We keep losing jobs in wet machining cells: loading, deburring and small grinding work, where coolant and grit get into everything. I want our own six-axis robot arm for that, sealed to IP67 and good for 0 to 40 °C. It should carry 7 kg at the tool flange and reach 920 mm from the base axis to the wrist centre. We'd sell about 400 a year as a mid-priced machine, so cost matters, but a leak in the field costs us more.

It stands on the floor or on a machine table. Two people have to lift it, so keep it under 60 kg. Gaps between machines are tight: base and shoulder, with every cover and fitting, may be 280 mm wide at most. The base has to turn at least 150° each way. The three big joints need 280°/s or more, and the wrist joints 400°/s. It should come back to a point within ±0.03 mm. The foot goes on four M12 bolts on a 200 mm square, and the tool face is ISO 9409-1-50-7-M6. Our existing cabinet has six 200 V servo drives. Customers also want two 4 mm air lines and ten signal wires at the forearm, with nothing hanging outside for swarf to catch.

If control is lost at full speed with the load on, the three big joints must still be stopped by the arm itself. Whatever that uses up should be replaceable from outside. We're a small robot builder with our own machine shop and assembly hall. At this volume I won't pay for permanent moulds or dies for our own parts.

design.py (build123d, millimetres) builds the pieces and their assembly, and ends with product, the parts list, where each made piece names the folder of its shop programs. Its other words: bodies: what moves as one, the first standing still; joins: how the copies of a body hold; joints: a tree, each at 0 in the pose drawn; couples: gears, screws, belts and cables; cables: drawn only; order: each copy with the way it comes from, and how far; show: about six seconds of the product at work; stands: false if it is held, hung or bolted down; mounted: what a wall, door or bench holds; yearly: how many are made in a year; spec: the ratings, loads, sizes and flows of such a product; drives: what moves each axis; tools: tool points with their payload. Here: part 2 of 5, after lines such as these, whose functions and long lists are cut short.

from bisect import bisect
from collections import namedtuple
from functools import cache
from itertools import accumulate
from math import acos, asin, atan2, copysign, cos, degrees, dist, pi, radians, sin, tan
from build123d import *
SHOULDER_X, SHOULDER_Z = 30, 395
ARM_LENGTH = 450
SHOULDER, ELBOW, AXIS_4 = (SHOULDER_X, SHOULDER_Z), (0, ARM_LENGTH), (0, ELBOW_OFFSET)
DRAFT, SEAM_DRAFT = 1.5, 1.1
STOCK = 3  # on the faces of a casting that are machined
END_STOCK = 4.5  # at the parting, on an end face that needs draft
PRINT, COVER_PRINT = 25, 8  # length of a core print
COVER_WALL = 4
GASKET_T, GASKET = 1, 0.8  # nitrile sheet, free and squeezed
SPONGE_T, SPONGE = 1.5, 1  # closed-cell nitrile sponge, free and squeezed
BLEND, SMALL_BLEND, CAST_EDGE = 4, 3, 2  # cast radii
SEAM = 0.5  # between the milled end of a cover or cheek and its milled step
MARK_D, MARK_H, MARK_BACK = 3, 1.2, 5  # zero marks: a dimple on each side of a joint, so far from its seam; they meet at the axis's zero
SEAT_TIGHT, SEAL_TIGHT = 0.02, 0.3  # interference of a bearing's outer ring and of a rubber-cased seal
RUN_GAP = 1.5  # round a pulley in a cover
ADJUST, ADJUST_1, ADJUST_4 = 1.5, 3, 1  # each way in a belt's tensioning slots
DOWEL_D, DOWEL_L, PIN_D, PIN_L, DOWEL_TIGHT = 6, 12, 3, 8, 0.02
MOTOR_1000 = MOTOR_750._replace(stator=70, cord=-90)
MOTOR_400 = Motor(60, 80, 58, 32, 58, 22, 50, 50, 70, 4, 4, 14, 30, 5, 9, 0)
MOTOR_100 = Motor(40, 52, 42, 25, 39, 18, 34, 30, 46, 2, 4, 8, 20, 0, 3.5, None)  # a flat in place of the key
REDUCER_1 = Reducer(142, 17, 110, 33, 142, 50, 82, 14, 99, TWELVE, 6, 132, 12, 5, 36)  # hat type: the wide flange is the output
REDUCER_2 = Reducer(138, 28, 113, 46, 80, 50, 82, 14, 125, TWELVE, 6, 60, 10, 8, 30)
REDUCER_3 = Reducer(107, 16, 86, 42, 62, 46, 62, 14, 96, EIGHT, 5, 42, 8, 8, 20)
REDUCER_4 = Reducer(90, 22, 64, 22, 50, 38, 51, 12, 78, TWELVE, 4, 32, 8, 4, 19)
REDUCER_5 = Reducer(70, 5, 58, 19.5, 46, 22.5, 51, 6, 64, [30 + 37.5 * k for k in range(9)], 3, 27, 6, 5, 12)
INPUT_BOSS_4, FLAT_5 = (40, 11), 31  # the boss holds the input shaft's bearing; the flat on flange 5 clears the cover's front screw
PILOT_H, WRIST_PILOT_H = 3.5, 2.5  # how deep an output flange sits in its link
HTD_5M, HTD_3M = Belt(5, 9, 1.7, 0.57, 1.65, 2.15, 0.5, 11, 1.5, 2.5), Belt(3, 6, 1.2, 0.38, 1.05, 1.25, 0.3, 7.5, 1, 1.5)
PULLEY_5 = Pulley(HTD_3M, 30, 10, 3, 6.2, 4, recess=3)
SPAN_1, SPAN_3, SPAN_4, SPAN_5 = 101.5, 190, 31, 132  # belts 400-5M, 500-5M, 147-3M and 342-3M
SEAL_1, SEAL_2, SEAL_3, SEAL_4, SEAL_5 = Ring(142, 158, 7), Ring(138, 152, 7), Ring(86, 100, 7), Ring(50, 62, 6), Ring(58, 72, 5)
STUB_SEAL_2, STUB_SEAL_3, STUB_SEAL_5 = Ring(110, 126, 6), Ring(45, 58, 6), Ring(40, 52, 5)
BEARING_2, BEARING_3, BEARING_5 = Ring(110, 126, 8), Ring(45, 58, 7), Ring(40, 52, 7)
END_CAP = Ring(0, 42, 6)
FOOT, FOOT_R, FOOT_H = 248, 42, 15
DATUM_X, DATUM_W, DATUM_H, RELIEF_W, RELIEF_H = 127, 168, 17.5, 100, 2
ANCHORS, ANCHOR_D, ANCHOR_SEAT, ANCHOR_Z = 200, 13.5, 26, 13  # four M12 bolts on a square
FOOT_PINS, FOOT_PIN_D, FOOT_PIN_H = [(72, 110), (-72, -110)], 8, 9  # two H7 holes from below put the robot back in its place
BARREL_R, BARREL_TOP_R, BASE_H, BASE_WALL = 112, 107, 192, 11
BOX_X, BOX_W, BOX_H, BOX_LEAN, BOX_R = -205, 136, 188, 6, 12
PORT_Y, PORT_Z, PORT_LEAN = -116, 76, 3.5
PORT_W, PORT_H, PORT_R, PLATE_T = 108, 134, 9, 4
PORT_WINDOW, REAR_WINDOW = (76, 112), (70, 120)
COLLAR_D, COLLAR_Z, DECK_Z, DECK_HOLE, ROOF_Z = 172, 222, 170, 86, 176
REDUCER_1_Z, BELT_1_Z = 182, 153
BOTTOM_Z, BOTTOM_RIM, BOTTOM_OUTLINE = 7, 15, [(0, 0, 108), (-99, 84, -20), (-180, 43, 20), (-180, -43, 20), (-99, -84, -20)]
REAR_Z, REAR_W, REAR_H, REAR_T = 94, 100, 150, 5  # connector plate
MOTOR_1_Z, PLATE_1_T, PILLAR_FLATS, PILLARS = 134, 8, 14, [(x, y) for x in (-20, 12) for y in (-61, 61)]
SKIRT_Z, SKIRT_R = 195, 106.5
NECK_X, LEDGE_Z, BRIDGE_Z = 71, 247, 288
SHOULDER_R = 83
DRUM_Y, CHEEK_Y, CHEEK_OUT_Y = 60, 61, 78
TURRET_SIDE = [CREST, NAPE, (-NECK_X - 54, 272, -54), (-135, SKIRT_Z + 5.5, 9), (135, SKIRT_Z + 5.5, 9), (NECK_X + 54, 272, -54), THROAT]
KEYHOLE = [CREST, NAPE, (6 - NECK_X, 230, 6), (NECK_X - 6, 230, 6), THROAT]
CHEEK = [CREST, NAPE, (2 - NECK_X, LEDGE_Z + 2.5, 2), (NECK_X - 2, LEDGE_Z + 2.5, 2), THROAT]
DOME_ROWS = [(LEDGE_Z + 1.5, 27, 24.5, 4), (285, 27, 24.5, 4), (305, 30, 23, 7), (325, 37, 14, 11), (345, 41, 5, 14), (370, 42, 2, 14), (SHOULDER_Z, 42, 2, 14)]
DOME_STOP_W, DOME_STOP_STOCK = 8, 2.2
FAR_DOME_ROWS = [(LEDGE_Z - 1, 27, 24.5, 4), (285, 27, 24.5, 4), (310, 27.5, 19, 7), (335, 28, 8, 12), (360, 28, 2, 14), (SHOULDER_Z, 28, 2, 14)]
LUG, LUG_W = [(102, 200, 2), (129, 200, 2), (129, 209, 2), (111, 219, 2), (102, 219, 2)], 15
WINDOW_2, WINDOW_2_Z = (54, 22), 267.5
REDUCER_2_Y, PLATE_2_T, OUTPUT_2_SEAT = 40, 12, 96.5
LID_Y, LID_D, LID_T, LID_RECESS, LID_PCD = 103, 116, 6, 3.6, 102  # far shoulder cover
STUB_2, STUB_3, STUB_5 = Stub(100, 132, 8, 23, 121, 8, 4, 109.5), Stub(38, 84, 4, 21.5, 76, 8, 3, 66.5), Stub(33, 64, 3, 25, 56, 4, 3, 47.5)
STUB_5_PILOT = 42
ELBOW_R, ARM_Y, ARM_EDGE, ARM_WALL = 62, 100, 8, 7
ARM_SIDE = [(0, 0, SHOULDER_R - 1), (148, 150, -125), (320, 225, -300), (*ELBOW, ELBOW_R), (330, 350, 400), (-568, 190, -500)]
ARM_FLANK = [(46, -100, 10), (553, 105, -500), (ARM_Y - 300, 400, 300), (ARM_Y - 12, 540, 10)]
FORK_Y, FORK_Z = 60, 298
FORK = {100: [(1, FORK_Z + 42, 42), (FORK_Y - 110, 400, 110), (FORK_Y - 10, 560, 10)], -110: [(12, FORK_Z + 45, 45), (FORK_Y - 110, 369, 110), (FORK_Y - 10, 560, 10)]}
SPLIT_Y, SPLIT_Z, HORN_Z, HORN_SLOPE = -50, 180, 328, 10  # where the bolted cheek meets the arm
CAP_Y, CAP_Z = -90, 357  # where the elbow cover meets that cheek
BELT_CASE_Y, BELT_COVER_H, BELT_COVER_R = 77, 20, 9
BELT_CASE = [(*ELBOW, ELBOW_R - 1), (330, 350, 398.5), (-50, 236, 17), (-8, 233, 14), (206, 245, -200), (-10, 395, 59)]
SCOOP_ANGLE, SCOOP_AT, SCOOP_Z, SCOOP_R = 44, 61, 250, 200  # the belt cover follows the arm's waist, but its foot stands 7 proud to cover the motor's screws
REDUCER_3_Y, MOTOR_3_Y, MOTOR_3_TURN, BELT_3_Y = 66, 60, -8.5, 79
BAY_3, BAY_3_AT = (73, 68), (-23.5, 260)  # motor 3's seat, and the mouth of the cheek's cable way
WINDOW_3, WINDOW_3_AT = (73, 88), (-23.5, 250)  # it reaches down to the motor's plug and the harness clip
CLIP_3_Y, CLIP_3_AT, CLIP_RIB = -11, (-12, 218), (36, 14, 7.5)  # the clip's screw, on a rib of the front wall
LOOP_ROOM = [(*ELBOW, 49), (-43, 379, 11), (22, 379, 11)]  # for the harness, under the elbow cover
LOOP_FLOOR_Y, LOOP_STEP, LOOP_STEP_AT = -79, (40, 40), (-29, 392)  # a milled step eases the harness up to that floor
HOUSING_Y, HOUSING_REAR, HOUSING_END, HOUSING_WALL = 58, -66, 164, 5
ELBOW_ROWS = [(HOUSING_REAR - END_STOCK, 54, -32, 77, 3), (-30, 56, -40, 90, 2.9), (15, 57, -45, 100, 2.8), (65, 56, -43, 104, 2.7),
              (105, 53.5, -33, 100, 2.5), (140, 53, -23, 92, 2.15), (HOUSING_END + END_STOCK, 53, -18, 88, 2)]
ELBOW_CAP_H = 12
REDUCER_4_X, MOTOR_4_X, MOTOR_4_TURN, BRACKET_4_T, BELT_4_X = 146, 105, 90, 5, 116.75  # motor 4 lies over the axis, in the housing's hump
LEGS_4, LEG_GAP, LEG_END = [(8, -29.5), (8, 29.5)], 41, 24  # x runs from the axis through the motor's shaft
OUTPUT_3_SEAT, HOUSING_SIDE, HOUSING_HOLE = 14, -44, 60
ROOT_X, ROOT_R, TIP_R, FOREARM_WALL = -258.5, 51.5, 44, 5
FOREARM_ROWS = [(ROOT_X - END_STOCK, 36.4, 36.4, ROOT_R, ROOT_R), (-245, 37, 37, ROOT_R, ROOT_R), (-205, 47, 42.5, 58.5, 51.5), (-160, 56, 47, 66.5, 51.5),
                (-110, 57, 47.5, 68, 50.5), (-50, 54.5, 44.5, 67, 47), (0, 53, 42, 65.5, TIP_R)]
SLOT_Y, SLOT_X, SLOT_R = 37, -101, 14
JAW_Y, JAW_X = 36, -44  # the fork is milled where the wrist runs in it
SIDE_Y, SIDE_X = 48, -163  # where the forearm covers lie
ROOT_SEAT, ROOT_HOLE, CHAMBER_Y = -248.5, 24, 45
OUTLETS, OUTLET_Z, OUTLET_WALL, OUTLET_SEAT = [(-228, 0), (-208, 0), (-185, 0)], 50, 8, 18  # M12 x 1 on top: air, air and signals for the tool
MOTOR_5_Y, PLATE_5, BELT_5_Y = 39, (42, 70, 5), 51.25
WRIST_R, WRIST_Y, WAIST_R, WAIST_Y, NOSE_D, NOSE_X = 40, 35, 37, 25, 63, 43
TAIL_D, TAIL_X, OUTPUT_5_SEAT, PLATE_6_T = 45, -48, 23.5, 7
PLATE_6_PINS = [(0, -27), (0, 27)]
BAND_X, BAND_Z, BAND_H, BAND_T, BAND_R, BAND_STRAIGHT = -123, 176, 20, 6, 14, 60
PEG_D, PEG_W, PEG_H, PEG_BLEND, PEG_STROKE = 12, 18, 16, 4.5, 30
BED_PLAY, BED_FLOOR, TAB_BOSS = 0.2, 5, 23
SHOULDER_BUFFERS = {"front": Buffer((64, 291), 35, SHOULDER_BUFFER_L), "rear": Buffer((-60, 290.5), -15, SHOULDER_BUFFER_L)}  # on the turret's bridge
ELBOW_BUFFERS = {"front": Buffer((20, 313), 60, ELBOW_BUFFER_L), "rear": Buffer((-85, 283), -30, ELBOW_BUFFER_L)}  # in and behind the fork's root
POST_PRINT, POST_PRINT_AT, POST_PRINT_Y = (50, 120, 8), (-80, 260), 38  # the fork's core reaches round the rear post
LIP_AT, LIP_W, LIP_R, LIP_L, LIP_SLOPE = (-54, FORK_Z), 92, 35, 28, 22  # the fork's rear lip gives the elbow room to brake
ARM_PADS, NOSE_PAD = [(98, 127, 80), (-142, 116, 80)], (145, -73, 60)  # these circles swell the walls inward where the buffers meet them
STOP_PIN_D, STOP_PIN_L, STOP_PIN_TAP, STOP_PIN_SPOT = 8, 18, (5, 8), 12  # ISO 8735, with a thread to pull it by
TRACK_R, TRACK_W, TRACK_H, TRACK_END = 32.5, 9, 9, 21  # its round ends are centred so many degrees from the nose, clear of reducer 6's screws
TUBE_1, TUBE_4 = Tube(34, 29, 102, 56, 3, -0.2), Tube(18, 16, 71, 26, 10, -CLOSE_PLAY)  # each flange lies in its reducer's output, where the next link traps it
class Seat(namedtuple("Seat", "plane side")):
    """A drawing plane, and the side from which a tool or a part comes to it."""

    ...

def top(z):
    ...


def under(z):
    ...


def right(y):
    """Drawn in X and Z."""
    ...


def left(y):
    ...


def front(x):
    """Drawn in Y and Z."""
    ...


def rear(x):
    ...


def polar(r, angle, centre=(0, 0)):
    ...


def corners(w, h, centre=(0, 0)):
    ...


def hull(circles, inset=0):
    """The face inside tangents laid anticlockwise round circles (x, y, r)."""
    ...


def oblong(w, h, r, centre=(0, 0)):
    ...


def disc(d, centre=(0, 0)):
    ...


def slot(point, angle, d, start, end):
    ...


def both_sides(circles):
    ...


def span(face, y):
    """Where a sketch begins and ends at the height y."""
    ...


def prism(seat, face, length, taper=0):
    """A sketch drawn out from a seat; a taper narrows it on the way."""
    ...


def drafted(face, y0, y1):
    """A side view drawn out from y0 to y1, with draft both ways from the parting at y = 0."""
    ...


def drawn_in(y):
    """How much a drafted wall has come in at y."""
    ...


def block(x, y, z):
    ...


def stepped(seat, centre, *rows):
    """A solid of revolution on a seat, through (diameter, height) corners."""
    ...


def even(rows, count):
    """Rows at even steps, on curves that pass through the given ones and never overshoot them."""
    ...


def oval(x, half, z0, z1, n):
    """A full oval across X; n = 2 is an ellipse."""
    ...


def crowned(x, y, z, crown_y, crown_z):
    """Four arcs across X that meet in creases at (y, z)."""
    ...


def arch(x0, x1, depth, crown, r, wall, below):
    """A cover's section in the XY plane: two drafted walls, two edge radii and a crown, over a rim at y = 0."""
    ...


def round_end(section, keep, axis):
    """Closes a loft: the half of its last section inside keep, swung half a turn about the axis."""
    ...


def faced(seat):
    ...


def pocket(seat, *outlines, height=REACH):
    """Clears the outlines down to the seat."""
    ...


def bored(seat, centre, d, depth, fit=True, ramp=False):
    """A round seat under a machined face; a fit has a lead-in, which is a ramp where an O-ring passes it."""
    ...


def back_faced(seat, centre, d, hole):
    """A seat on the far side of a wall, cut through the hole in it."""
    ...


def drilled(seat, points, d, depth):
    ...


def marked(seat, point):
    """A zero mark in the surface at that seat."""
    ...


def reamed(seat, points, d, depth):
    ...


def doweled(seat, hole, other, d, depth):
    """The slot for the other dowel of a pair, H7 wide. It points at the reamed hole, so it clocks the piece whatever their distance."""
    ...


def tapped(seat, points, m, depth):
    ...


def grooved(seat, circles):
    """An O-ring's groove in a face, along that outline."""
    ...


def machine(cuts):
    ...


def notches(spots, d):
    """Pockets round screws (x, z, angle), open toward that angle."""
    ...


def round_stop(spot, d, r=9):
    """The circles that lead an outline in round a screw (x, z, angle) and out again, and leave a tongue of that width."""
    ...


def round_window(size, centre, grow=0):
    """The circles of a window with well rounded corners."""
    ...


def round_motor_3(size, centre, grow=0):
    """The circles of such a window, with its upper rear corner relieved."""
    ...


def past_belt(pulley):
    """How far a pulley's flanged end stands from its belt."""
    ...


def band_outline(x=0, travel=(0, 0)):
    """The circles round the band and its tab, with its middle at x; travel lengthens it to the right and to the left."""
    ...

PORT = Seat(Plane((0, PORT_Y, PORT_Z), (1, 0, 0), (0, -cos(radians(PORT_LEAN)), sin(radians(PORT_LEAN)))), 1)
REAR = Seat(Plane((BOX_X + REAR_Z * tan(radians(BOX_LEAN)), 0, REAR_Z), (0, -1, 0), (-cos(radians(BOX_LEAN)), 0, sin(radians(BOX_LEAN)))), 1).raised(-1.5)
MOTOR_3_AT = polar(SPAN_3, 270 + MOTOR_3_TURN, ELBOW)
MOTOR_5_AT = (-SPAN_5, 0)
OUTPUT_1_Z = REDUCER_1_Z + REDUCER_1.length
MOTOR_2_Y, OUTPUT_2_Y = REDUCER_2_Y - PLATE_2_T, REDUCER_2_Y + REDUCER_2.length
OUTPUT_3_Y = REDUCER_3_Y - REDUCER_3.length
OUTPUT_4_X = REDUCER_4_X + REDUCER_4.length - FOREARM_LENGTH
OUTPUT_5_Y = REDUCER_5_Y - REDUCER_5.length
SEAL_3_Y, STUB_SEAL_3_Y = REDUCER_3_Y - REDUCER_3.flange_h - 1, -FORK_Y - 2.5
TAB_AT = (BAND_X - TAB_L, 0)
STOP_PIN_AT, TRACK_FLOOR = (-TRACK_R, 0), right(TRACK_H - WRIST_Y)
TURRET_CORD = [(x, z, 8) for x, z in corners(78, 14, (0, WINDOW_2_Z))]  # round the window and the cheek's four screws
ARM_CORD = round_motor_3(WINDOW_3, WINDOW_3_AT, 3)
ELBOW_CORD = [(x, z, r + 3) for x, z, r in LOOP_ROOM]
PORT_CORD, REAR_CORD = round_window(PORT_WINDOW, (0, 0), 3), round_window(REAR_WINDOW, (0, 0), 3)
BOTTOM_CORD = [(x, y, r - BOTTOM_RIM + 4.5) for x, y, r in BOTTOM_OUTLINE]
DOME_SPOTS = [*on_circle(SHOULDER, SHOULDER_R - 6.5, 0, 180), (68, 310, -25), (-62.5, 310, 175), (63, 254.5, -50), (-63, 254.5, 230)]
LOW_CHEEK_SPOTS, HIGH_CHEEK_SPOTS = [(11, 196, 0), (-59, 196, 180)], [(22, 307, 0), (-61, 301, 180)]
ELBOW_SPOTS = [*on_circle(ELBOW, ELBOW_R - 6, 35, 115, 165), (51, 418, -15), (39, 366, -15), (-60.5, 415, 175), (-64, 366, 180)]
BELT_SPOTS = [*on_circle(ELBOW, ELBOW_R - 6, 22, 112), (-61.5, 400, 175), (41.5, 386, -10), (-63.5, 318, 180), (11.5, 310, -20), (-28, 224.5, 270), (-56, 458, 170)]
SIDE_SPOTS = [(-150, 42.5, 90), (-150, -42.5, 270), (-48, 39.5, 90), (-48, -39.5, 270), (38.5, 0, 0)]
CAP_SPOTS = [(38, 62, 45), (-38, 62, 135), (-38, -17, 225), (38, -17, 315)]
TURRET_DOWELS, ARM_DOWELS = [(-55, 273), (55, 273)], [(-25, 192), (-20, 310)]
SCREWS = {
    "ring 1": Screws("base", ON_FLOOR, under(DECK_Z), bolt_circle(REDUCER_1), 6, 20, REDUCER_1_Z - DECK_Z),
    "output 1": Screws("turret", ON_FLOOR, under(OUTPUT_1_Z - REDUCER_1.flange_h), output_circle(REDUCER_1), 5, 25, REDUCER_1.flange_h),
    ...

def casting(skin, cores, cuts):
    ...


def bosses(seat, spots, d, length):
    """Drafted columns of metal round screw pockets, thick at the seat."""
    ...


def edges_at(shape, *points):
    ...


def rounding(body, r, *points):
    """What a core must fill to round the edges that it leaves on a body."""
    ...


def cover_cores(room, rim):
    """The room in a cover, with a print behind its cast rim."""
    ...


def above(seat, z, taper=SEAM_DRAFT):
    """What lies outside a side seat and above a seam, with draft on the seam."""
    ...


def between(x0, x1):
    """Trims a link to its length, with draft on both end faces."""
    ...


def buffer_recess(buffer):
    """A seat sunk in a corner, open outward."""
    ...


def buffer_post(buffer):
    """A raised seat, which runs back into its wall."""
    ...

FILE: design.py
def buffer_threads(n):
    return [SCREWS[f"{end} buffer {n}"].threads() for end in ("front", "rear")]


def wall_pad(x, z, r):
    return prism(left(-ARM_Y), disc(2 * r, (x, z)), 2 * ARM_Y)


# ---------------------------------------------------------------- base
def rear_box(wall, z0, z1):
    with BuildPart() as box:
        for z in (z0, z1):
            length = -BOX_X - wall - z * tan(radians(BOX_LEAN))
            add(Plane.XY.offset(z) * oblong(length, BOX_W - 2 * wall - 2 * drawn_in(z), BOX_R, (-length / 2, 0)))
        loft(ruled=True)
        fillet(box.edges().group_by(Axis.Z)[-1], BOX_R - 2)
    return box.part


@cache
def base_skin():
    with BuildPart() as part:
        add(prism(top(-STOCK), oblong(FOOT + 1, FOOT + 1, FOOT_R), FOOT_H + STOCK, DRAFT))
        fillet(part.edges().group_by(Axis.Z)[-1], CAST_EDGE)
        add(prism(top(-STOCK), oblong(20, DATUM_W, 2, (DATUM_X + STOCK - 10, 0)), DATUM_H + STOCK, DRAFT))
        with BuildSketch(Plane.XZ) as barrel:
            Polygon((0, 0), (BARREL_R + 8, 0), (BARREL_R + 8, FOOT_H - 1), (BARREL_R, FOOT_H), (BARREL_TOP_R, BASE_H), (COLLAR_D / 2, BASE_H),
                    (COLLAR_D / 2 - 1, COLLAR_Z + STOCK), (0, COLLAR_Z + STOCK), align=None)
            fillet(barrel.vertices().sort_by_distance((BARREL_R, FOOT_H))[0], 6)
            fillet(barrel.vertices().sort_by_distance((BARREL_TOP_R, BASE_H))[0], 1.5)
        revolve(axis=Axis.Z)
        add(rear_box(0, -STOCK, BOX_H))
        half, r = PORT_W / 2 - PORT_R, PORT_R + 3
        boss = prism(PORT.raised(2), hull(both_sides([(half + 2.5, -PORT_H / 2 - 15, r), (half, PORT_H / 2 - PORT_R, r)])), -40, -PORT_LEAN - DRAFT)
        add(boss & block((-99, 99), (-200, 0), (-STOCK, 200)))
        roots = [(-BARREL_R * along, side * BOX_W / 2, z) for along, z in ((0.8, PORT_Z), (1, FOOT_H)) for side in (-1, 1)]
        roots += [(side * (PORT_W / 2 + 6), -BARREL_R * out, z) for out, z in ((0.8, PORT_Z), (1, FOOT_H)) for side in (-1, 1)]
        fillet(edges_at(part.part, *roots), BLEND)  # where the rear box and the port boss meet barrel and foot
    return part.part


@cache
def base_cores():
    rim = BOTTOM_Z + 13
    with BuildPart() as core:
        add(stepped(top(0), (0, 0), (2 * (BARREL_R - BASE_WALL), rim), (2 * (BARREL_TOP_R - BASE_WALL) + 1, ROOF_Z - 6), (2 * (BARREL_TOP_R - BASE_WALL) - 10, ROOF_Z), (170, ROOF_Z)))
        add(rear_box(BASE_WALL, rim, ROOF_Z))
        add(prism(REAR.raised(-BASE_WALL - 1.5), oblong(BOX_W, 2 * BOX_H, 1), BASE_WALL), mode=Mode.SUBTRACT)  # keeps the connector plate's threads blind
        add(stepped(under(ROOF_Z + 1), (0, 0), (166, 0), (156, ROOF_Z + 1 - DECK_Z + STOCK)), mode=Mode.SUBTRACT)
        add(prism(top(BAND_Z - BED_FLOOR), oblong(2 * (BAND_R + BED_FLOOR), BOX_W, BLEND, (BAND_X, 0)), ROOF_Z + 1 - BAND_Z + BED_FLOOR, -45), mode=Mode.SUBTRACT)
        add(stepped(under(ROOF_Z + 1), TAB_AT, (26, 0), (20, ROOF_Z + 1 - BAND_Z + TAB_BOSS)), mode=Mode.SUBTRACT)
        add(prism(under(rim + 1), hull(BOTTOM_OUTLINE, BOTTOM_RIM), rim + 1 + STOCK))
        add(prism(under(-STOCK), hull(BOTTOM_OUTLINE, BOTTOM_RIM), PRINT, DRAFT))
        add(stepped(top(0), (0, 0), (DECK_HOLE - 6, DECK_Z - 10), (DECK_HOLE - 6, REDUCER_1_Z + 6), (REDUCER_1.flange - 8, REDUCER_1_Z + 6),
                    (REDUCER_1.flange - 3, REDUCER_1_Z + 10), (REDUCER_1.flange - 3, COLLAR_Z + STOCK), (REDUCER_1.flange - 6, COLLAR_Z + STOCK + PRINT)))
    return [core.part]


def base_cuts():
    anchors, seal_floor = corners(ANCHORS, ANCHORS), COLLAR_Z - SEAL_1.width
    return [
        faced(under(0)),
        pocket(under(RELIEF_H), oblong(60, RELIEF_W, 10, (DATUM_X + 14, 0))),
        pocket(under(BOTTOM_Z), hull(BOTTOM_OUTLINE, -0.5)),
        pocket(under(DATUM_H + 1), oblong(30, DATUM_W + 30, 10, (DATUM_X + 15, 0)), height=DATUM_H + 2),
        grooved(under(BOTTOM_Z), BOTTOM_CORD), SCREWS["bottom plate"].threads(),
        reamed(under(0), FOOT_PINS, FOOT_PIN_D, FOOT_PIN_H),
        drilled(under(0), anchors, ANCHOR_D, FOOT_H + 1),
        faced(top(COLLAR_Z)),
        pocket(top(ANCHOR_Z), *[disc(ANCHOR_SEAT, p) for p in anchors], height=4),
        pocket(top(BAND_Z), hull(band_outline(BAND_X, (PEG_STROKE / 2, BOX_W / 2 - BAND_STRAIGHT / 2)), -BED_PLAY), height=BAND_H),  # it drains through the left side
        bored(top(COLLAR_Z), (0, 0), SEAL_1.od, SEAL_1.width),
        bored(top(seal_floor), (0, 0), REDUCER_1.flange + 3, seal_floor - REDUCER_1_Z - 3, fit=False),
        bored(top(REDUCER_1_Z + 3), (0, 0), REDUCER_1.body, 3),
        bored(top(REDUCER_1_Z), (0, 0), DECK_HOLE, REDUCER_1_Z - DECK_Z + STOCK + 1, fit=False),
        back_faced(under(DECK_Z), (0, 0), 150, DECK_HOLE),
        SCREWS["ring 1"].holes(from_behind=True),
        tapped(top(REDUCER_1_Z + 3), PILLARS, 6, REDUCER_1_Z + 5 - DECK_Z),
        SCREWS["buffer"].threads(),
        pocket(PORT, oblong(PORT_W + 30, PORT_H + 30, 10, (0, 8)), height=8),
        pocket(PORT.raised(-40), hull(round_window(PORT_WINDOW, (0, 0))), height=41),
        grooved(PORT, PORT_CORD), SCREWS["port plate"].threads(),
        pocket(REAR, oblong(REAR_W + 1, REAR_H + 1, 8.5), height=4),
        pocket(REAR.raised(-14), hull(round_window(REAR_WINDOW, (0, 0))), height=15),
        grooved(REAR, REAR_CORD), SCREWS["rear plate"].threads(),
        marked(left(BARREL_TOP_R), (0, BASE_H - MARK_BACK)),  # axis 1
    ]


@cache
def make_base():
    return casting(base_skin(), base_cores(), base_cuts())


# ---------------------------------------------------------------- turret
def dome(rows, wall=0, below=0, inset=0):
    """The swelling side of the shoulder, on the left; with a wall, the room in it."""
    rows = even([(rows[0][0] + wall, *rows[0][1:]), *rows[1:]], 21)
    outlines = [hull(KEYHOLE, inset)] * (len(rows) - 1) + [disc(2 * (SHOULDER_R - inset), SHOULDER)]
    sections = [Pos(0, CHEEK_OUT_Y, z) * arch(*span(outline, z), *sizes, wall, below) for outline, (z, *sizes) in zip(outlines, rows)]
    crest = round_end(sections[-1], block((SHOULDER_X, 200), (0, 200), (0, 500)), Axis((SHOULDER_X, 0, SHOULDER_Z), (0, -1, 0)))
    return Solid.make_loft(sections).fuse(crest)

@cache
def turret_skin():
    with BuildPart() as part:
        add(stepped(top(0), (0, 0), (2 * SKIRT_R, SKIRT_Z - 2 * STOCK), (2 * SKIRT_R - 2, LEDGE_Z), (2 * SKIRT_R + 8, 290), (400, 330), (400, 500)))
        for side in (right(-CHEEK_Y - STOCK), left(CHEEK_OUT_Y)):
            add(above(side, LEDGE_Z, -SEAM_DRAFT), mode=Mode.SUBTRACT)
        add(drafted(hull(TURRET_SIDE, -drawn_in(CHEEK_OUT_Y)), -SKIRT_R - 2, SKIRT_R + 2), mode=Mode.INTERSECT)
        add(dome(FAR_DOME_ROWS, below=2, inset=0.4))
        add(drafted(hull(LUG), -LUG_W / 2, LUG_W / 2))
        fillet(edges_at(part.part, *[(x, y, LEDGE_Z - 20) for x, y in corners(1.8 * SKIRT_R, 0.8 * SKIRT_R)]), CAST_EDGE)  # the rims of both scoops
        fillet(edges_at(part.part, *[(SKIRT_R, side * LUG_W / 2, SKIRT_Z + 15) for side in (-1, 1)]), SMALL_BLEND)
    return part.part


@cache
def turret_cores():
    with BuildPart() as inside:
        add(stepped(top(0), (0, 0), (COLLAR_D - 8, SKIRT_Z - STOCK - PRINT), (COLLAR_D - 2, SKIRT_Z - STOCK - PRINT + 3), (COLLAR_D - 2, COLLAR_Z - 3), (COLLAR_D - 8, COLLAR_Z),
                    (REDUCER_1.flange - 6, COLLAR_Z), (REDUCER_1.flange - 12, OUTPUT_1_Z - STOCK), (TUBE_1.od, OUTPUT_1_Z - STOCK), (TUBE_1.od, OUTPUT_1_Z + 6),
                    (TUBE_1.od + 10, OUTPUT_1_Z + 10), (96, OUTPUT_1_Z + 10), (104, OUTPUT_1_Z + 14), (104, BRIDGE_Z - 22), (76, BRIDGE_Z - 8)))
        add(prism(right(-30), hull(round_window(WINDOW_2, (0, WINDOW_2_Z))), CHEEK_Y + STOCK - 30))
        add(prism(right(-CHEEK_Y - STOCK), hull(round_window(WINDOW_2, (0, WINDOW_2_Z))), PRINT, DRAFT))
    with BuildPart() as gap:
        add(prism(front(-100), oblong(2 * CHEEK_Y + 40, 240, 5, (-20, BRIDGE_Z + 120)), 240))
        add(drafted(oblong(230, 230, 30, (SHOULDER_X - 10, BRIDGE_Z + 90)), -CHEEK_Y - STOCK - 10, CHEEK_Y + 1), mode=Mode.INTERSECT)
        add(stepped(right(CHEEK_Y + 1), SHOULDER, (2 * SHOULDER_R + 8, 0), (2 * SHOULDER_R + 4, STOCK + 1)), mode=Mode.SUBTRACT)
        add(stepped(left(CHEEK_Y - STOCK - 1), SHOULDER, (REDUCER_2.flange - 3, 0), (REDUCER_2.flange - 4, 16), (REDUCER_2.body - 3, 16), (REDUCER_2.body - 5, OUTPUT_2_Y - PILOT_H - CHEEK_Y + 1)))
        add(rounding(turret_skin() - gap.part, BLEND, *[(x, y, BRIDGE_Z) for x, y in corners(2 * NECK_X, CHEEK_Y)]))
        add([buffer_recess(buffer) & turret_skin() for buffer in SHOULDER_BUFFERS.values()])
    return [inside.part, gap.part]


def turret_cuts():
    cheek, floor = right(CHEEK_Y), REDUCER_2_Y + REDUCER_2.flange_h + 8
    return [
        faced(under(SKIRT_Z)),
        bored(under(SKIRT_Z), (0, 0), COLLAR_D + 4, COLLAR_Z + 3 - SKIRT_Z, fit=False),
        bored(under(COLLAR_Z + 3), (0, 0), REDUCER_1.flange, OUTPUT_1_Z - COLLAR_Z - 3, ramp=True),
        SCREWS["output 1"].threads(),
        pocket(right(-CHEEK_Y), oblong(220, 90, 10, (0, LEDGE_Z + 0.2 + 45)), height=8),
        pocket(cheek, disc(2 * SHOULDER_R + 12, SHOULDER), height=8),
        bored(cheek, SHOULDER, SEAL_2.od, SEAL_2.width),
        bored(cheek.raised(-SEAL_2.width), SHOULDER, REDUCER_2.flange + 3, floor - CHEEK_Y - SEAL_2.width, fit=False),
        bored(right(floor), SHOULDER, REDUCER_2.body + 3, OUTPUT_2_Y - PILOT_H - floor, fit=False),
        bored(right(OUTPUT_2_Y - PILOT_H), SHOULDER, REDUCER_2.out, PILOT_H),
        SCREWS["turret cheek"].threads(),
        reamed(right(-CHEEK_Y), TURRET_DOWELS, DOWEL_D - DOWEL_TIGHT, DOWEL_L / 2),
        pocket(left(LID_Y), disc(LID_D + 1, SHOULDER), height=6),
        bored(left(LID_Y), SHOULDER, REDUCER_2.out, LID_Y - OUTPUT_2_SEAT),
        SCREWS["output 2"].holes(),
        SCREWS["lid"].threads(), *buffer_threads(2),
        marked(left(SKIRT_R), (0, SKIRT_Z + MARK_BACK)),  # axis 1
        marked(front(SHOULDER_X + SHOULDER_R), (CHEEK_Y + MARK_BACK, SHOULDER_Z)),  # axis 2
    ]


@cache
def make_turret():
    return casting(turret_skin(), turret_cores(), turret_cuts())


def shoulder_cover_skin():
    return dome(DOME_ROWS, below=DOME_STOP_STOCK).mirror(Plane.XZ) & above(right(STOCK - CHEEK_OUT_Y), DOME_ROWS[0][0])


def shoulder_cover_cores():
    rim = right(DOME_STOP_STOCK - CHEEK_OUT_Y)
    with BuildPart() as room:
        add(dome(DOME_ROWS, COVER_WALL, STOCK + 2).mirror(Plane.XZ))
        add(bosses(rim.raised(50 + STOCK).back, DOME_SPOTS, 22, 60), mode=Mode.SUBTRACT)
    return cover_cores(room.part, rim)


def cover_cuts(rim, screws, spots, d, gasket=GASKET):
    return [faced(rim), screws.holes(screws.grip - gasket, from_behind=True), pocket(screws.seat, *notches(spots, d))]


def end_cuts(rim, outline):
    """Trims a cover's end to the outline: the lip from the rim's side, the rest from outside."""
    return [pocket(rim.raised(-3), outline, height=4), pocket(rim.raised(-2.9).back, outline, height=20)]


def shoulder_cover_cuts():
    stops = left(-CHEEK_OUT_Y)
    spots = DOME_SPOTS[1::2] + DOME_SPOTS[4::-2]  # down the rear, and up the front
    land = hull([*[circle for spot in spots for circle in round_stop(spot, DOME_STOP_W)], (*SHOULDER, SHOULDER_R + 12)])
    return [*cover_cuts(stops, SCREWS["dome"], DOME_SPOTS, 12, gasket=0), pocket(stops.raised(-SPONGE), land, height=SPONGE)]


@cache
def make_shoulder_cover():
    return casting(shoulder_cover_skin(), shoulder_cover_cores(), shoulder_cover_cuts())


# ---------------------------------------------------------------- upper arm
@cache
def arm_beam(wall=0):
    """The upper arm before it is forked and split; with a wall, the room in it."""
    with BuildPart() as part:
        add(drafted(hull(ARM_SIDE, wall - drawn_in(DRUM_Y)), -ARM_Y - 9, ARM_Y + 9))
        flanks = prism(front(-200), hull(both_sides(ARM_FLANK), wall), 400)
        add(flanks, mode=Mode.INTERSECT)
        skin = flanks.shell()
        fillet([e for e in part.edges() if abs((e @ 0 - e @ 1).Z) > 0.01 and all(skin.distance_to(e @ t) < 0.01 for t in (0, 0.5, 1))], max(ARM_EDGE - wall, 4))
    return part.part


def fork_gap(wall=0):
    return Solid.make_loft([front(x).plane * hull(both_sides(side), -wall).outer_wire() for x, side in FORK.items()], ruled=True)


def lip_relief(wall=0):
    """A trough that falls toward the rear out of the fork's root."""
    (x, z), (along, down) = LIP_AT, polar(1, 180 + LIP_SLOPE)
    start = Seat(Plane((x, 0, z), (0, -1, 0), (along, 0, down)), 1).raised(-BLEND)
    return prism(start, oblong(LIP_W + 2 * wall, LIP_W + 2 * wall, LIP_R + wall, (0, LIP_W / 2)), LIP_L)


def cheek_pad(seat):
    """Stock on the inside of a cheek, round axis 3."""
    return stepped(seat, ELBOW, (2 * ELBOW_R + 8, -1), (2 * ELBOW_R + 4, STOCK))


@cache
def upper_arm_skin():
    with BuildPart() as part:
        add(arm_beam())
        add(prism(left(0), hull(BELT_CASE, -drawn_in(BELT_CASE_Y) + 1), BELT_CASE_Y + STOCK, DRAFT) & block((-99, 99), (0, 99), (0, FORK_Z + 20)))
        add(block((-200, 200), (BELT_CASE_Y + STOCK, 200), (0, 600)), mode=Mode.SUBTRACT)
        add(block((-200, 200), (-200, SPLIT_Y - STOCK), (SPLIT_Z + 2, 600)), mode=Mode.SUBTRACT)
        end = (2 * SHOULDER_R - 2 * drawn_in(STOCK), DRUM_Y + STOCK)
        add(stepped(left(0), (0, 0), (end[0], -end[1]), (2 * SHOULDER_R + 2 * drawn_in(DRUM_Y), 0), end))
        add(buffer_post(ELBOW_BUFFERS["rear"]))
    return part.part


@cache
def upper_arm_cores():
    window = hull(round_window(WINDOW_3, WINDOW_3_AT), 2)
    with BuildPart() as inside:
        add(arm_beam(ARM_WALL) & block((-200, 200), (SPLIT_Y + 8, MOTOR_3_Y - STOCK), (SHOULDER_R - ARM_WALL, FORK_Z - 6)))
        add([prism(left(SPLIT_Y), slot(p[:2], p[2], 18, 0, 14), 20) for p in LOW_CHEEK_SPOTS] + [stepped(left(SPLIT_Y), ARM_DOWELS[0], (18, 0), (16, 12))], mode=Mode.SUBTRACT)
        wide, y0, y1 = 2 * (SHOULDER_R - ARM_WALL) + 3, -DRUM_Y + STUB_2.flange_t + 14, MOTOR_2_Y - 17
        add(stepped(left(0), (0, 0), (STUB_2.bore - 2, -DRUM_Y - STOCK - PRINT), (STUB_2.bore + 1, y0 - 11), (STUB_2.bore + 10, y0 - 7), (STUB_2.bore + 10, y0), (wide - 12, y0), (wide, y0 + 6), (wide, y1 - 6), (wide - 12, y1),
                    (MOTOR_1000.corner + 4, y1), (MOTOR_1000.corner + 4, MOTOR_2_Y + STOCK), (REDUCER_2.flange - 6, MOTOR_2_Y + STOCK), (REDUCER_2.flange - 6, DRUM_Y + STOCK), (REDUCER_2.flange - 8, DRUM_Y + STOCK + PRINT)))
        add(arm_beam(ARM_WALL) & block((-200, 200), (y0, y1), (45, SHOULDER_R)))
        add(prism(right(SPLIT_Y + 12), window, 12 + STOCK))
        add(prism(right(SPLIT_Y - STOCK), window, PRINT, DRAFT))
        length, width, thickness = CLIP_RIB
        add(prism(left(CLIP_3_Y - STOCK), slot(CLIP_3_AT, 0, width, 0, length), thickness + STOCK), mode=Mode.SUBTRACT)
        add([lip_relief(ARM_WALL), *[wall_pad(*pad) for pad in ARM_PADS]], mode=Mode.SUBTRACT)
    with BuildPart() as gap:
        add(fork_gap())
        add(Pos(0, 0, HORN_Z) * Rot(0, -HORN_SLOPE, 0) * block((-150, 150), (-FORK_Y - 10, -40), (0, 250)))
        add(drafted(oblong(190, 290, 10, (-5, FORK_Z + 105)), SPLIT_Y - STOCK - 10, FORK_Y + 1), mode=Mode.INTERSECT)
        add(cheek_pad(right(FORK_Y)), mode=Mode.SUBTRACT)
        add(rounding(upper_arm_skin() - gap.part, SMALL_BLEND, (max(span(hull(ARM_SIDE), FORK_Z + 9)), FORK_Y / 2, FORK_Z + 9)))  # the fork's front lip
        add(buffer_post(ELBOW_BUFFERS["front"]), mode=Mode.SUBTRACT)
        add(drafted(oblong(*POST_PRINT, POST_PRINT_AT), -POST_PRINT_Y, POST_PRINT_Y) - upper_arm_skin())
        add(lip_relief())
    return [inside.part, gap.part]


def upper_arm_cuts():
    motor, along = SCREWS["motor 3"], 90 + MOTOR_3_TURN
    return [
        faced(right(-DRUM_Y)),
        pocket(right(SPLIT_Y), oblong(180, 190, 10, (-20, SPLIT_Z + 95)), height=12),
        pocket(right(FORK_Y), disc(2 * ELBOW_R + 12, ELBOW), height=8),
        pocket(right(CLIP_3_Y), hull(round_motor_3(WINDOW_3, WINDOW_3_AT)), height=CLIP_3_Y - SPLIT_Y + 1),
        pocket(right(MOTOR_3_Y), hull(round_motor_3(BAY_3, BAY_3_AT)), height=MOTOR_3_Y - CLIP_3_Y + 1),
        bored(right(-DRUM_Y), (0, 0), STUB_2.flange, STUB_2.flange_t),
        bored(right(FORK_Y), ELBOW, REDUCER_3.flange, REDUCER_3_Y - FORK_Y, ramp=True),
        grooved(right(SPLIT_Y), ARM_CORD), grooved(right(-DRUM_Y + STUB_2.flange_t), [(0, 0, STUB_2.cord / 2)]),
        SCREWS["stub 2"].threads(), SCREWS["low cheek"].threads(), SCREWS["high cheek"].threads(), SCREWS["clip 3"].threads(),
        reamed(right(SPLIT_Y), ARM_DOWELS, DOWEL_D - DOWEL_TIGHT, DOWEL_L / 2),
        faced(left(BELT_CASE_Y)),
        pocket(left(DRUM_Y), disc(2 * SHOULDER_R + 30), height=8),
        bored(left(DRUM_Y), (0, 0), REDUCER_2.flange, DRUM_Y - MOTOR_2_Y, ramp=True),
        bored(left(BELT_CASE_Y), ELBOW, 50, BELT_CASE_Y - REDUCER_3_Y + 1, fit=False),
        pocket(left(MOTOR_3_Y - 1), slot(MOTOR_3_AT, along, MOTOR_400.pilot + 0.2, -ADJUST, ADJUST), height=25),
        pocket(motor.seat, *[slot(p, along, 10, -ADJUST, ADJUST) for p in motor.points], height=6),
        pocket(left(MOTOR_3_Y - 0.5), *motor.slots(along), height=14),
        SCREWS["ring 3"].counterbores(), SCREWS["ring 3"].holes(),
        SCREWS["ring 2"].threads(), SCREWS["belt cover"].threads(), *buffer_threads(3),
        marked(front(SHOULDER_R), (DRUM_Y - MARK_BACK, 0)),  # axis 2
        marked(front(ELBOW_R), (FORK_Y + MARK_BACK, ARM_LENGTH)),  # axis 3
    ]


@cache
def make_upper_arm():
    return casting(upper_arm_skin(), upper_arm_cores(), upper_arm_cuts())


@cache
def arm_cheek_skin():
    with BuildPart() as part:
        add(arm_beam() & above(right(SPLIT_Y + STOCK), SPLIT_Z + SEAM - STOCK))
        add(block((-200, 200), (-200, CAP_Y - STOCK), (CAP_Z + 2, 600)), mode=Mode.SUBTRACT)
    return part.part


@cache
def arm_cheek_cores():
    window = hull(round_window(BAY_3, BAY_3_AT))
    with BuildPart() as core:
        add(prism(right(SPLIT_Y + STOCK), window, 60))
        add(prism(right(SPLIT_Y - 5), oblong(58, 125, 11, (-20, 317.5)), 60) - fork_gap(4))
        add(arm_beam(5), mode=Mode.INTERSECT)
        add(block((-99, 99), (-200, CAP_Y + 4), (CAP_Z - 6, 600)), mode=Mode.SUBTRACT)
        add(stepped(right(SPLIT_Y), ARM_DOWELS[1], (16, 0), (14, 11)), mode=Mode.SUBTRACT)
        add([prism(right(SPLIT_Y - 7), face, 50) for face in notches(HIGH_CHEEK_SPOTS, 30)], mode=Mode.SUBTRACT)
        add(prism(left(SPLIT_Y + STOCK), window, PRINT, DRAFT))
        add(prism(right(LOOP_FLOOR_Y), hull(LOOP_ROOM), LOOP_FLOOR_Y - CAP_Y + STOCK))
        add(prism(right(CAP_Y - STOCK), hull(LOOP_ROOM), PRINT, DRAFT))
    gap = prism(right(SPLIT_Y + STOCK), oblong(170, 230, 20, (-5, FORK_Z + 120)), 20, DRAFT) & fork_gap() - cheek_pad(left(-FORK_Y))
    return [core.part, gap]


def arm_cheek_cuts():
    seats = STUB_SEAL_3.width + BEARING_3.width
    return [
        faced(left(SPLIT_Y)),
        pocket(left(SPLIT_Y - 16), oblong(130, 30, 10, (-25, SPLIT_Z + SEAM - 15)), height=17),
        pocket(left(-FORK_Y), disc(2 * ELBOW_R + 12, ELBOW), height=8),
        bored(left(-FORK_Y), ELBOW, STUB_3.flange + 2, -FORK_Y - STUB_SEAL_3_Y, fit=False),
        bored(left(STUB_SEAL_3_Y), ELBOW, BEARING_3.od - SEAT_TIGHT, seats),
        bored(left(STUB_SEAL_3_Y - seats), ELBOW, BEARING_3.od - 5, 6, fit=False),
        SCREWS["low cheek"].holes(from_behind=True), SCREWS["high cheek"].holes(from_behind=True),
        reamed(left(SPLIT_Y), ARM_DOWELS[:1], DOWEL_D, 11), doweled(left(SPLIT_Y), *ARM_DOWELS, DOWEL_D, DOWEL_L / 2 + 0.5),
        pocket(right(CAP_Y), oblong(180, 190, 10, (0, CAP_Z + 95)), height=12),
        pocket(right(LOOP_FLOOR_Y + STOCK), oblong(*LOOP_STEP, 6, LOOP_STEP_AT), height=8),
        pocket(SCREWS["low cheek"].seat, *notches(LOW_CHEEK_SPOTS, 18)),
        pocket(SCREWS["high cheek"].seat, *notches(HIGH_CHEEK_SPOTS, 22)),
        grooved(right(CAP_Y), ELBOW_CORD), SCREWS["elbow cover"].threads(),
    ]


@cache
def make_arm_cheek():
    return casting(arm_cheek_skin(), arm_cheek_cores(), arm_cheek_cuts())


def elbow_cover_skin():
    return arm_beam() & above(right(CAP_Y + STOCK), CAP_Z + SEAM - STOCK)


def elbow_cover_cores():
    rim = right(CAP_Y + STOCK)
    return cover_cores(prism(rim, hull(LOOP_ROOM), 20, DRAFT) & arm_beam(COVER_WALL), rim)


def elbow_cover_cuts():
    rim = left(CAP_Y)
    return cover_cuts(rim, SCREWS["elbow cover"], ELBOW_SPOTS, 8, gasket=0) + end_cuts(rim, oblong(150, 20, 5, (-12, CAP_Z + SEAM - 10)))


@cache
def make_elbow_cover():
    return casting(elbow_cover_skin(), elbow_cover_cores(), elbow_cover_cuts())


def belt_hood(wall):
    with BuildPart() as hood:
        add(prism(left(BELT_CASE_Y + GASKET - STOCK), hull(BELT_CASE, wall), BELT_COVER_H + STOCK - wall, DRAFT))
        fillet(hood.faces().sort_by(Axis.Y)[-1].edges(), BELT_COVER_R - wall)
        across = Plane((0, 0, SCOOP_Z), (*polar(1, SCOOP_ANGLE), 0), (*polar(1, SCOOP_ANGLE + 90), 0)).offset(-150)
        add(prism(Seat(across, 1), disc(2 * (SCOOP_R + wall), (SCOOP_AT + SCOOP_R, 0)), 300), mode=Mode.SUBTRACT)
    return hood.part


def belt_cover_skin():
    return belt_hood(0)


def belt_cover_cores():
    return cover_cores(belt_hood(COVER_WALL).cut(*bosses(right(BELT_CASE_Y + 25), BELT_SPOTS, 17, 35)), left(BELT_CASE_Y + GASKET - STOCK))


def belt_cover_cuts():
    return cover_cuts(right(BELT_CASE_Y + GASKET), SCREWS["belt cover"], BELT_SPOTS, 9)


@cache
def make_belt_cover():
    return casting(belt_cover_skin(), belt_cover_cores(), belt_cover_cuts())


# ---------------------------------------------------------------- elbow housing
def elbow_loft(wall=0):
    return Solid.make_loft([oval(x, half - wall, z0 + wall, z1 - wall, n) for x, half, z0, z1, n in even(ELBOW_ROWS, 16)])


@cache
def elbow_housing_skin():
    with BuildPart() as part:
        add(elbow_loft() & between(HOUSING_REAR - END_STOCK, HOUSING_END + END_STOCK))
        end = HOUSING_Y + STOCK
        add(stepped(left(0), (0, 0), (2 * ELBOW_R, -end), (2 * ELBOW_R + 2 * drawn_in(end), 0), (2 * ELBOW_R, end)))
    return part.part


@cache
def elbow_housing_cores():
    x, half, z0, z1, n = ELBOW_ROWS[0]
    cup, wall, mouth = SEAL_3.od + 10, HOUSING_WALL, REDUCER_4.flange - 2 * STOCK
    with BuildPart() as inside:
        add(elbow_loft(wall) & block((x + STOCK, HOUSING_END - 13), (-99, 99), (-99, 199)))
        add(wall_pad(*NOSE_PAD), mode=Mode.SUBTRACT)
        add(stepped(left(0), (0, 0), (2 * ELBOW_R - 24, HOUSING_SIDE), (2 * ELBOW_R - 12, HOUSING_SIDE + 6), (2 * ELBOW_R - 12, OUTPUT_3_SEAT - 4)))
        add(stepped(left(0), (0, 0), (cup - 20, OUTPUT_3_SEAT - 2), (cup - 12, OUTPUT_3_SEAT + 2), (cup - 10, SEAL_3_Y - 16), (2 * ELBOW_R - 3, SEAL_3_Y - 6), (2 * ELBOW_R - 3, 70)), mode=Mode.SUBTRACT)
        add(stepped(right(HOUSING_SIDE), (0, 0), (STUB_3.flange + 6, 0), (STUB_3.flange + 24, 12)), mode=Mode.SUBTRACT)
        add(Solid.make_loft([oval(at, half - lip, z0 + lip, z1 - lip, n) for at, lip in ((x - PRINT, wall + 1.5), (x + 6, wall + 0.5))], ruled=True))
        add(bosses(front(x - PRINT - 1), CAP_SPOTS, 17.5, PRINT + 19), mode=Mode.SUBTRACT)
        add(stepped(front(0), AXIS_4, (mouth, HOUSING_END - 15), (mouth, HOUSING_END + STOCK + PRINT), (mouth - 8, HOUSING_END + STOCK + PRINT + 1)))
        add(stepped(right(HOUSING_SIDE + 2), (0, 0), (HOUSING_HOLE - 5, 0), (HOUSING_HOLE - 7, 19.5 + PRINT)))
    cup_core = stepped(left(0), (0, 0), (REDUCER_3.body - 6, OUTPUT_3_Y + PILOT_H + STOCK), (REDUCER_3.body - 3, SEAL_3_Y + STOCK), (REDUCER_3.flange - 3, SEAL_3_Y + STOCK),
                       (REDUCER_3.flange - 3, HOUSING_Y + STOCK), (REDUCER_3.flange - 5, HOUSING_Y + STOCK + PRINT))
    return [inside.part, cup_core]


def elbow_housing_cuts():
    seal_floor = SEAL_3_Y - SEAL_3.width
    return [
        faced(left(HOUSING_Y)),
        bored(left(HOUSING_Y), (0, 0), REDUCER_3.flange + 3, HOUSING_Y - SEAL_3_Y, fit=False),
        bored(left(SEAL_3_Y), (0, 0), SEAL_3.od, SEAL_3.width),
        bored(left(seal_floor), (0, 0), REDUCER_3.body + 3, seal_floor - OUTPUT_3_Y - PILOT_H, fit=False),
        bored(left(OUTPUT_3_Y + PILOT_H), (0, 0), REDUCER_3.out, PILOT_H),
        SCREWS["output 3"].holes(from_behind=True),
        faced(right(-HOUSING_Y)),
        bored(right(-HOUSING_Y), (0, 0), STUB_3.flange, STUB_3.flange_t),
        bored(right(-HOUSING_Y + STUB_3.flange_t), (0, 0), HOUSING_HOLE, 12.5, fit=False),
        pocket(right(OUTPUT_3_SEAT), disc(HOUSING_HOLE - 2), height=6),
        SCREWS["stub 3"].threads(), grooved(right(-HOUSING_Y + STUB_3.flange_t), [(0, 0, STUB_3.cord / 2)]),
        faced(front(HOUSING_END)),
        bored(front(HOUSING_END), AXIS_4, REDUCER_4.flange, 16, ramp=True),
        SCREWS["carrier"].threads(),
        faced(rear(HOUSING_REAR)),
        SCREWS["elbow cap"].threads(),
        marked(under(-ELBOW_R), (0, HOUSING_Y - MARK_BACK)),  # axis 3
    ]


@cache
def make_elbow_housing():
    return casting(elbow_housing_skin(), elbow_housing_cores(), elbow_housing_cuts())


def cap_loft(wall):
    _, half, z0, z1, n = ELBOW_ROWS[0]
    rim, deep = HOUSING_REAR - GASKET, ELBOW_CAP_H - wall
    rows = [(rim + STOCK, 0), (rim - 0.1 * deep, 0.3), (rim - 0.5 * deep, 1.6), (rim - 0.85 * deep, 5), (rim - deep, 10)]
    return Solid.make_loft([oval(x, half - wall - by, z0 + wall + by, z1 - wall - by, n) for x, by in rows])


def elbow_cap_skin():
    return cap_loft(0)


def elbow_cap_cores():
    return cover_cores(cap_loft(HOUSING_WALL).cut(*bosses(front(HOUSING_REAR - 16), CAP_SPOTS, 17, 25)), rear(HOUSING_REAR - GASKET + STOCK))


def elbow_cap_cuts():
    return cover_cuts(front(HOUSING_REAR - GASKET), SCREWS["elbow cap"], CAP_SPOTS, 9)


@cache
def make_elbow_cap():
    return casting(elbow_cap_skin(), elbow_cap_cores(), elbow_cap_cuts())


# ---------------------------------------------------------------- forearm
@cache
def forearm_loft(wall=0):
    sections = [Wire(crowned(x, y - wall * 0.8, z - wall * 0.9, a - wall, b - wall)) for x, y, z, a, b in even(FOREARM_ROWS, 20)]
    return Solid.make_loft(sections).fuse(round_end(sections[-1], block((-9, 9), (-99, 99), (0, 99)), Axis.Y))


def forearm_side(seat, ahead, taper):
    """What lies outside a seat, from a little ahead of the cover's rear end."""
    return prism(seat, oblong(240, 140, 10, (SIDE_X + ahead + 120, 0)), 30, taper)

@cache
def forearm_skin():
    with BuildPart() as part:
        add(forearm_loft() & between(ROOT_X - END_STOCK, 99))
        for seat in (left(SIDE_Y + STOCK), right(-SIDE_Y - STOCK)):
            add(forearm_side(seat, STOCK, -DRAFT), mode=Mode.SUBTRACT)
    return part.part


def forearm_window(height):
    return oblong(46, height, 5, (MOTOR_5_AT[0] - 0.5, 0))


@cache
def forearm_cores():
    wall_x = SLOT_X - END_CAP.width - 2.5
    with BuildPart() as inside:
        add(forearm_loft(FOREARM_WALL) & block((ROOT_SEAT + STOCK, wall_x), (-SIDE_Y + 9, MOTOR_5_Y - 11), (-99, 99)))
        add(forearm_loft(FOREARM_WALL) & block((ROOT_SEAT + STOCK, SIDE_X - 5), (-99, 99), (-99, 99)))
        add(prism(top(OUTLET_Z - OUTLET_WALL), hull([(*OUTLETS[0], 11), (*OUTLETS[-1], 11)]), 15, -10), mode=Mode.SUBTRACT)
        add(prism(left(0), forearm_window(50), SIDE_Y + STOCK + PRINT, DRAFT))
        add(prism(right(0), forearm_window(74), SIDE_Y + STOCK + PRINT, DRAFT))
        add(stepped(rear(ROOT_SEAT + 5), (0, 0), (ROOT_HOLE - 5, 0), (ROOT_HOLE - 6, 18 + PRINT)))
    with BuildPart() as gap:
        add(prism(top(-80), oblong(200, 2 * SLOT_Y, SLOT_R, (SLOT_X + 100, 0)), 160))
        add(drafted(oblong(200, 140, 10, (-30, 0)), -SLOT_Y - 1, SLOT_Y + 1), mode=Mode.INTERSECT)
        add([prism(seat, oblong(200, 200, 5, (JAW_X + 101, 0)), 8, -10) for seat in (left(JAW_Y - STOCK), right(STOCK - JAW_Y))], mode=Mode.SUBTRACT)
    return [inside.part, gap.part]


def forearm_cuts():
    side = oblong(240, 140, 10, (SIDE_X + 120, 0))
    chamber = hull([(FLAT_5 - 24, -12, 25), (FLAT_5 - 24, 12, 25), (-118, 15, 10), (-118, -15, 10)])
    return [
        faced(rear(ROOT_X)),
        bored(rear(ROOT_X), (0, 0), REDUCER_4.out, OUTPUT_4_X - ROOT_X),
        bored(rear(OUTPUT_4_X), (0, 0), ROOT_HOLE, ROOT_SEAT - OUTPUT_4_X + STOCK + 1, fit=False),
        back_faced(front(ROOT_SEAT), (0, 0), 41, ROOT_HOLE),
        SCREWS["output 4"].holes(from_behind=True),
        pocket(left(SIDE_Y), side, height=25),
        pocket(left(CHAMBER_Y), chamber, height=6),
        pocket(left(MOTOR_5_Y), oblong(PLATE_5[0] + 2 * ADJUST + 1, PLATE_5[1] + 1, 5, MOTOR_5_AT), height=10),
        bored(left(CHAMBER_Y), (0, 0), REDUCER_5.body, CHAMBER_Y - JAW_Y + 1, ramp=True),
        SCREWS["ring 5"].threads(), SCREWS["plate 5"].threads(), SCREWS["left cover"].threads(),
        pocket(right(-SIDE_Y), side, height=25),
        bored(right(-SIDE_Y), (0, 0), STUB_5.flange + 1, SIDE_Y - CHAMBER_Y, fit=False),
        bored(right(-CHAMBER_Y), (0, 0), STUB_5_PILOT, CHAMBER_Y - JAW_Y + 1), grooved(right(-CHAMBER_Y), [(0, 0, STUB_5.cord / 2)]),
        SCREWS["stub 5"].threads(), SCREWS["clip 5"].threads(), SCREWS["right cover"].threads(),
        pocket(right(-CHAMBER_Y), slot(STOP_PIN_AT, 0, STOP_PIN_SPOT, 0, STOP_PIN_D / 2), height=SIDE_Y - CHAMBER_Y),
        reamed(right(-CHAMBER_Y), [STOP_PIN_AT], STOP_PIN_D - DOWEL_TIGHT, CHAMBER_Y - JAW_Y + 1),
        pocket(front(JAW_X - 2), oblong(2 * JAW_Y, 120, 11), height=TIP_R - JAW_X + 3),
        pocket(front(SLOT_X - 0.5), disc(END_CAP.od + 3), height=2),  # a driver reaches the screws of axis 4 through this bore
        bored(front(SLOT_X - 0.5), (0, 0), END_CAP.od, END_CAP.width),
        bored(front(SLOT_X - 0.5 - END_CAP.width), (0, 0), END_CAP.od - 3, 4, fit=False),
        pocket(top(OUTLET_Z), *[disc(OUTLET_SEAT, p) for p in OUTLETS], height=4), tapped(top(OUTLET_Z), OUTLETS, 12, OUTLET_WALL + 2),
        marked(top(ROOT_R), (ROOT_X + MARK_BACK, 0)),  # axis 4
        marked(top(TIP_R - 1), (0, -JAW_Y - MARK_BACK)),  # axis 5
        marked(under(-47), (-70, JAW_Y + MARK_BACK)),  # a lone dimple under the fork
        *[marked(front(TIP_R - 1.5), (-JAW_Y - MARK_BACK, side * MARK_BACK)) for side in (-1, 1)],  # and two at the tip of the near jaw
    ]


@cache
def make_forearm():
    return casting(forearm_skin(), forearm_cores(), forearm_cuts())


def forearm_cover_skin():
    return forearm_loft() & forearm_side(left(SIDE_Y + GASKET - STOCK), SEAM - STOCK, DRAFT)


def forearm_cover_cores():
    rim = left(SIDE_Y + GASKET - STOCK)
    with BuildPart() as room:
        add(forearm_loft(COVER_WALL - 0.3) & forearm_side(rim, 5, DRAFT))
        add(bosses(rim.raised(30).back, SIDE_SPOTS, 12.5, 35), mode=Mode.SUBTRACT)
    return cover_cores(room.part, rim)


def forearm_cover_cuts():
    rim = right(SIDE_Y + GASKET)
    relief = pocket(right(BELT_5_Y + HTD_3M.width + past_belt(PULLEY_5) + RUN_GAP), disc(flange_d(PULLEY_5) + 2 * RUN_GAP), height=3)
    return [*cover_cuts(rim, SCREWS["left cover"], SIDE_SPOTS, 7), relief, *end_cuts(rim, oblong(20, 130, 5, (SIDE_X + SEAM - 10, 0)))]


@cache
def make_forearm_cover():
    return casting(forearm_cover_skin(), forearm_cover_cores(), forearm_cover_cuts())


# ---------------------------------------------------------------- wrist body
@cache
def wrist_body_skin():
    with BuildPart() as part:
        half = [(2 * WAIST_R, WAIST_Y - 2), (2 * WRIST_R, WAIST_Y), (2 * WRIST_R, WRIST_Y + END_STOCK)]
        add(stepped(left(0), (0, 0), *[(d, -y) for d, y in half[::-1]], *half))
        add(stepped(front(0), (0, 0), (TAIL_D - 12, TAIL_X - 1), (TAIL_D, TAIL_X + 4), (TAIL_D + 1, -28), (NOSE_D, -12), (NOSE_D, NOSE_X + END_STOCK)))
        plan = oblong(NOSE_X + STOCK - TAIL_X + 1, 2 * (WRIST_Y + STOCK), 2, ((NOSE_X + STOCK + TAIL_X) / 2, 0))
        add(prism(top(0), plan, 50, DRAFT).fuse(prism(under(0), plan, 50, DRAFT)), mode=Mode.INTERSECT)
    return part.part


@cache
def wrist_body_cores():
    with BuildPart() as core:
        add(stepped(front(0), (0, 0), (26, TAIL_X + 8), (33, TAIL_X + 11), (33, NOSE_X + STOCK + PRINT), (25, NOSE_X + STOCK + PRINT + 1)))
        add(stepped(right(0), (0, 0), (30, 0), (40, 18), (40, WRIST_Y + STOCK + PRINT), (30, WRIST_Y + STOCK + PRINT + 1)))
    return [core.part]


def along_track(start, end, width):
    """A slot on the stop pin's circle, between two angles from the nose."""
    with BuildSketch() as track:
        with BuildLine():
            middle = CenterArc((0, 0), TRACK_R, start, end - start)
        SlotArc(middle, width)
    return track.face()


def wrist_body_cuts():
    seats, room = STUB_SEAL_5.width + BEARING_5.width, MOTOR_100.frame + 2
    return [
        faced(left(WRIST_Y)),
        bored(left(WRIST_Y), (0, 0), SEAL_5.od, SEAL_5.width),
        bored(left(OUTPUT_5_Y + WRIST_PILOT_H), (0, 0), REDUCER_5.out, WRIST_PILOT_H),
        SCREWS["output 5"].holes(from_behind=True),
        faced(right(-WRIST_Y)),
        bored(right(-WRIST_Y), (0, 0), BEARING_5.od - SEAT_TIGHT, seats),
        bored(right(-WRIST_Y + seats), (0, 0), BEARING_5.od - 5, 10, fit=False),
        pocket(right(OUTPUT_5_SEAT), disc(REDUCER_5.out_pcd + 11), height=45),
        pocket(TRACK_FLOOR, along_track(TRACK_END, 360 - TRACK_END, TRACK_W), height=TRACK_H),
        faced(front(NOSE_X)),
        pocket(front(NOSE_X - MOTOR_100.stator - MOTOR_100.brake - 1), oblong(room, room, 8.2)),
        pocket(front(TAIL_X + 4.5), disc(MOTOR_100.encoder_d + 2), height=22),
        SCREWS["ring 6"].threads(),
        reamed(front(NOSE_X), PLATE_6_PINS, PIN_D - DOWEL_TIGHT, PIN_L / 2),
        marked(top(WRIST_R), (0, MARK_BACK - WRIST_Y)),  # axis 5
    ]


@cache
def make_wrist_body():
    return casting(wrist_body_skin(), wrist_body_cores(), wrist_body_cuts())


# ================================================================ milled pieces
def milled(seat, outline, thickness, cuts):
    with BuildPart() as part:
        add(prism(seat, outline, thickness))
        machine(cuts)
    return part.part


def turret_cheek_blank():
    return right(-CHEEK_Y), hull(CHEEK), CHEEK_OUT_Y - CHEEK_Y


def turret_cheek_cuts():
    inside, seats = left(-CHEEK_Y), STUB_SEAL_2.width + BEARING_2.width
    return [
        bored(inside, SHOULDER, BEARING_2.od - SEAT_TIGHT, seats),
        bored(inside.raised(-seats), SHOULDER, BEARING_2.od - 6, 4, fit=False),
        pocket(left(-CHEEK_OUT_Y - 0.5), hull(round_window(WINDOW_2, (0, WINDOW_2_Z))), height=19),
        grooved(inside, TURRET_CORD),
        reamed(inside, TURRET_DOWELS[1:], DOWEL_D, DOWEL_L / 2 + 0.5), doweled(inside, *TURRET_DOWELS[::-1], DOWEL_D, DOWEL_L / 2 + 0.5),
        SCREWS["turret cheek"].holes(from_behind=True), SCREWS["turret cheek"].counterbores(),
        SCREWS["dome"].threads(), SCREWS["clip 2"].threads(), SCREWS["turret earth"].threads(),
    ]


def make_turret_cheek():
    return milled(*turret_cheek_blank(), turret_cheek_cuts())


def motor_bracket_4_blank():
    """Its x runs from axis 4 through the motor's shaft; the hollow in its edge passes the harness."""
    x, y = LEGS_4[1]
    side = [(SPAN_4 + 16, 16, 4.5), (x + 6, y + 3.5, 6), (x - 6, y + 3.5, 6), (x - 9, LEG_GAP / 2 + 3.5, 3)]
    return top(0), hull([*side, (-9.5, 0, -20), *[(u, -v, r) for u, v, r in side[::-1]]]), REDUCER_4_X - MOTOR_4_X
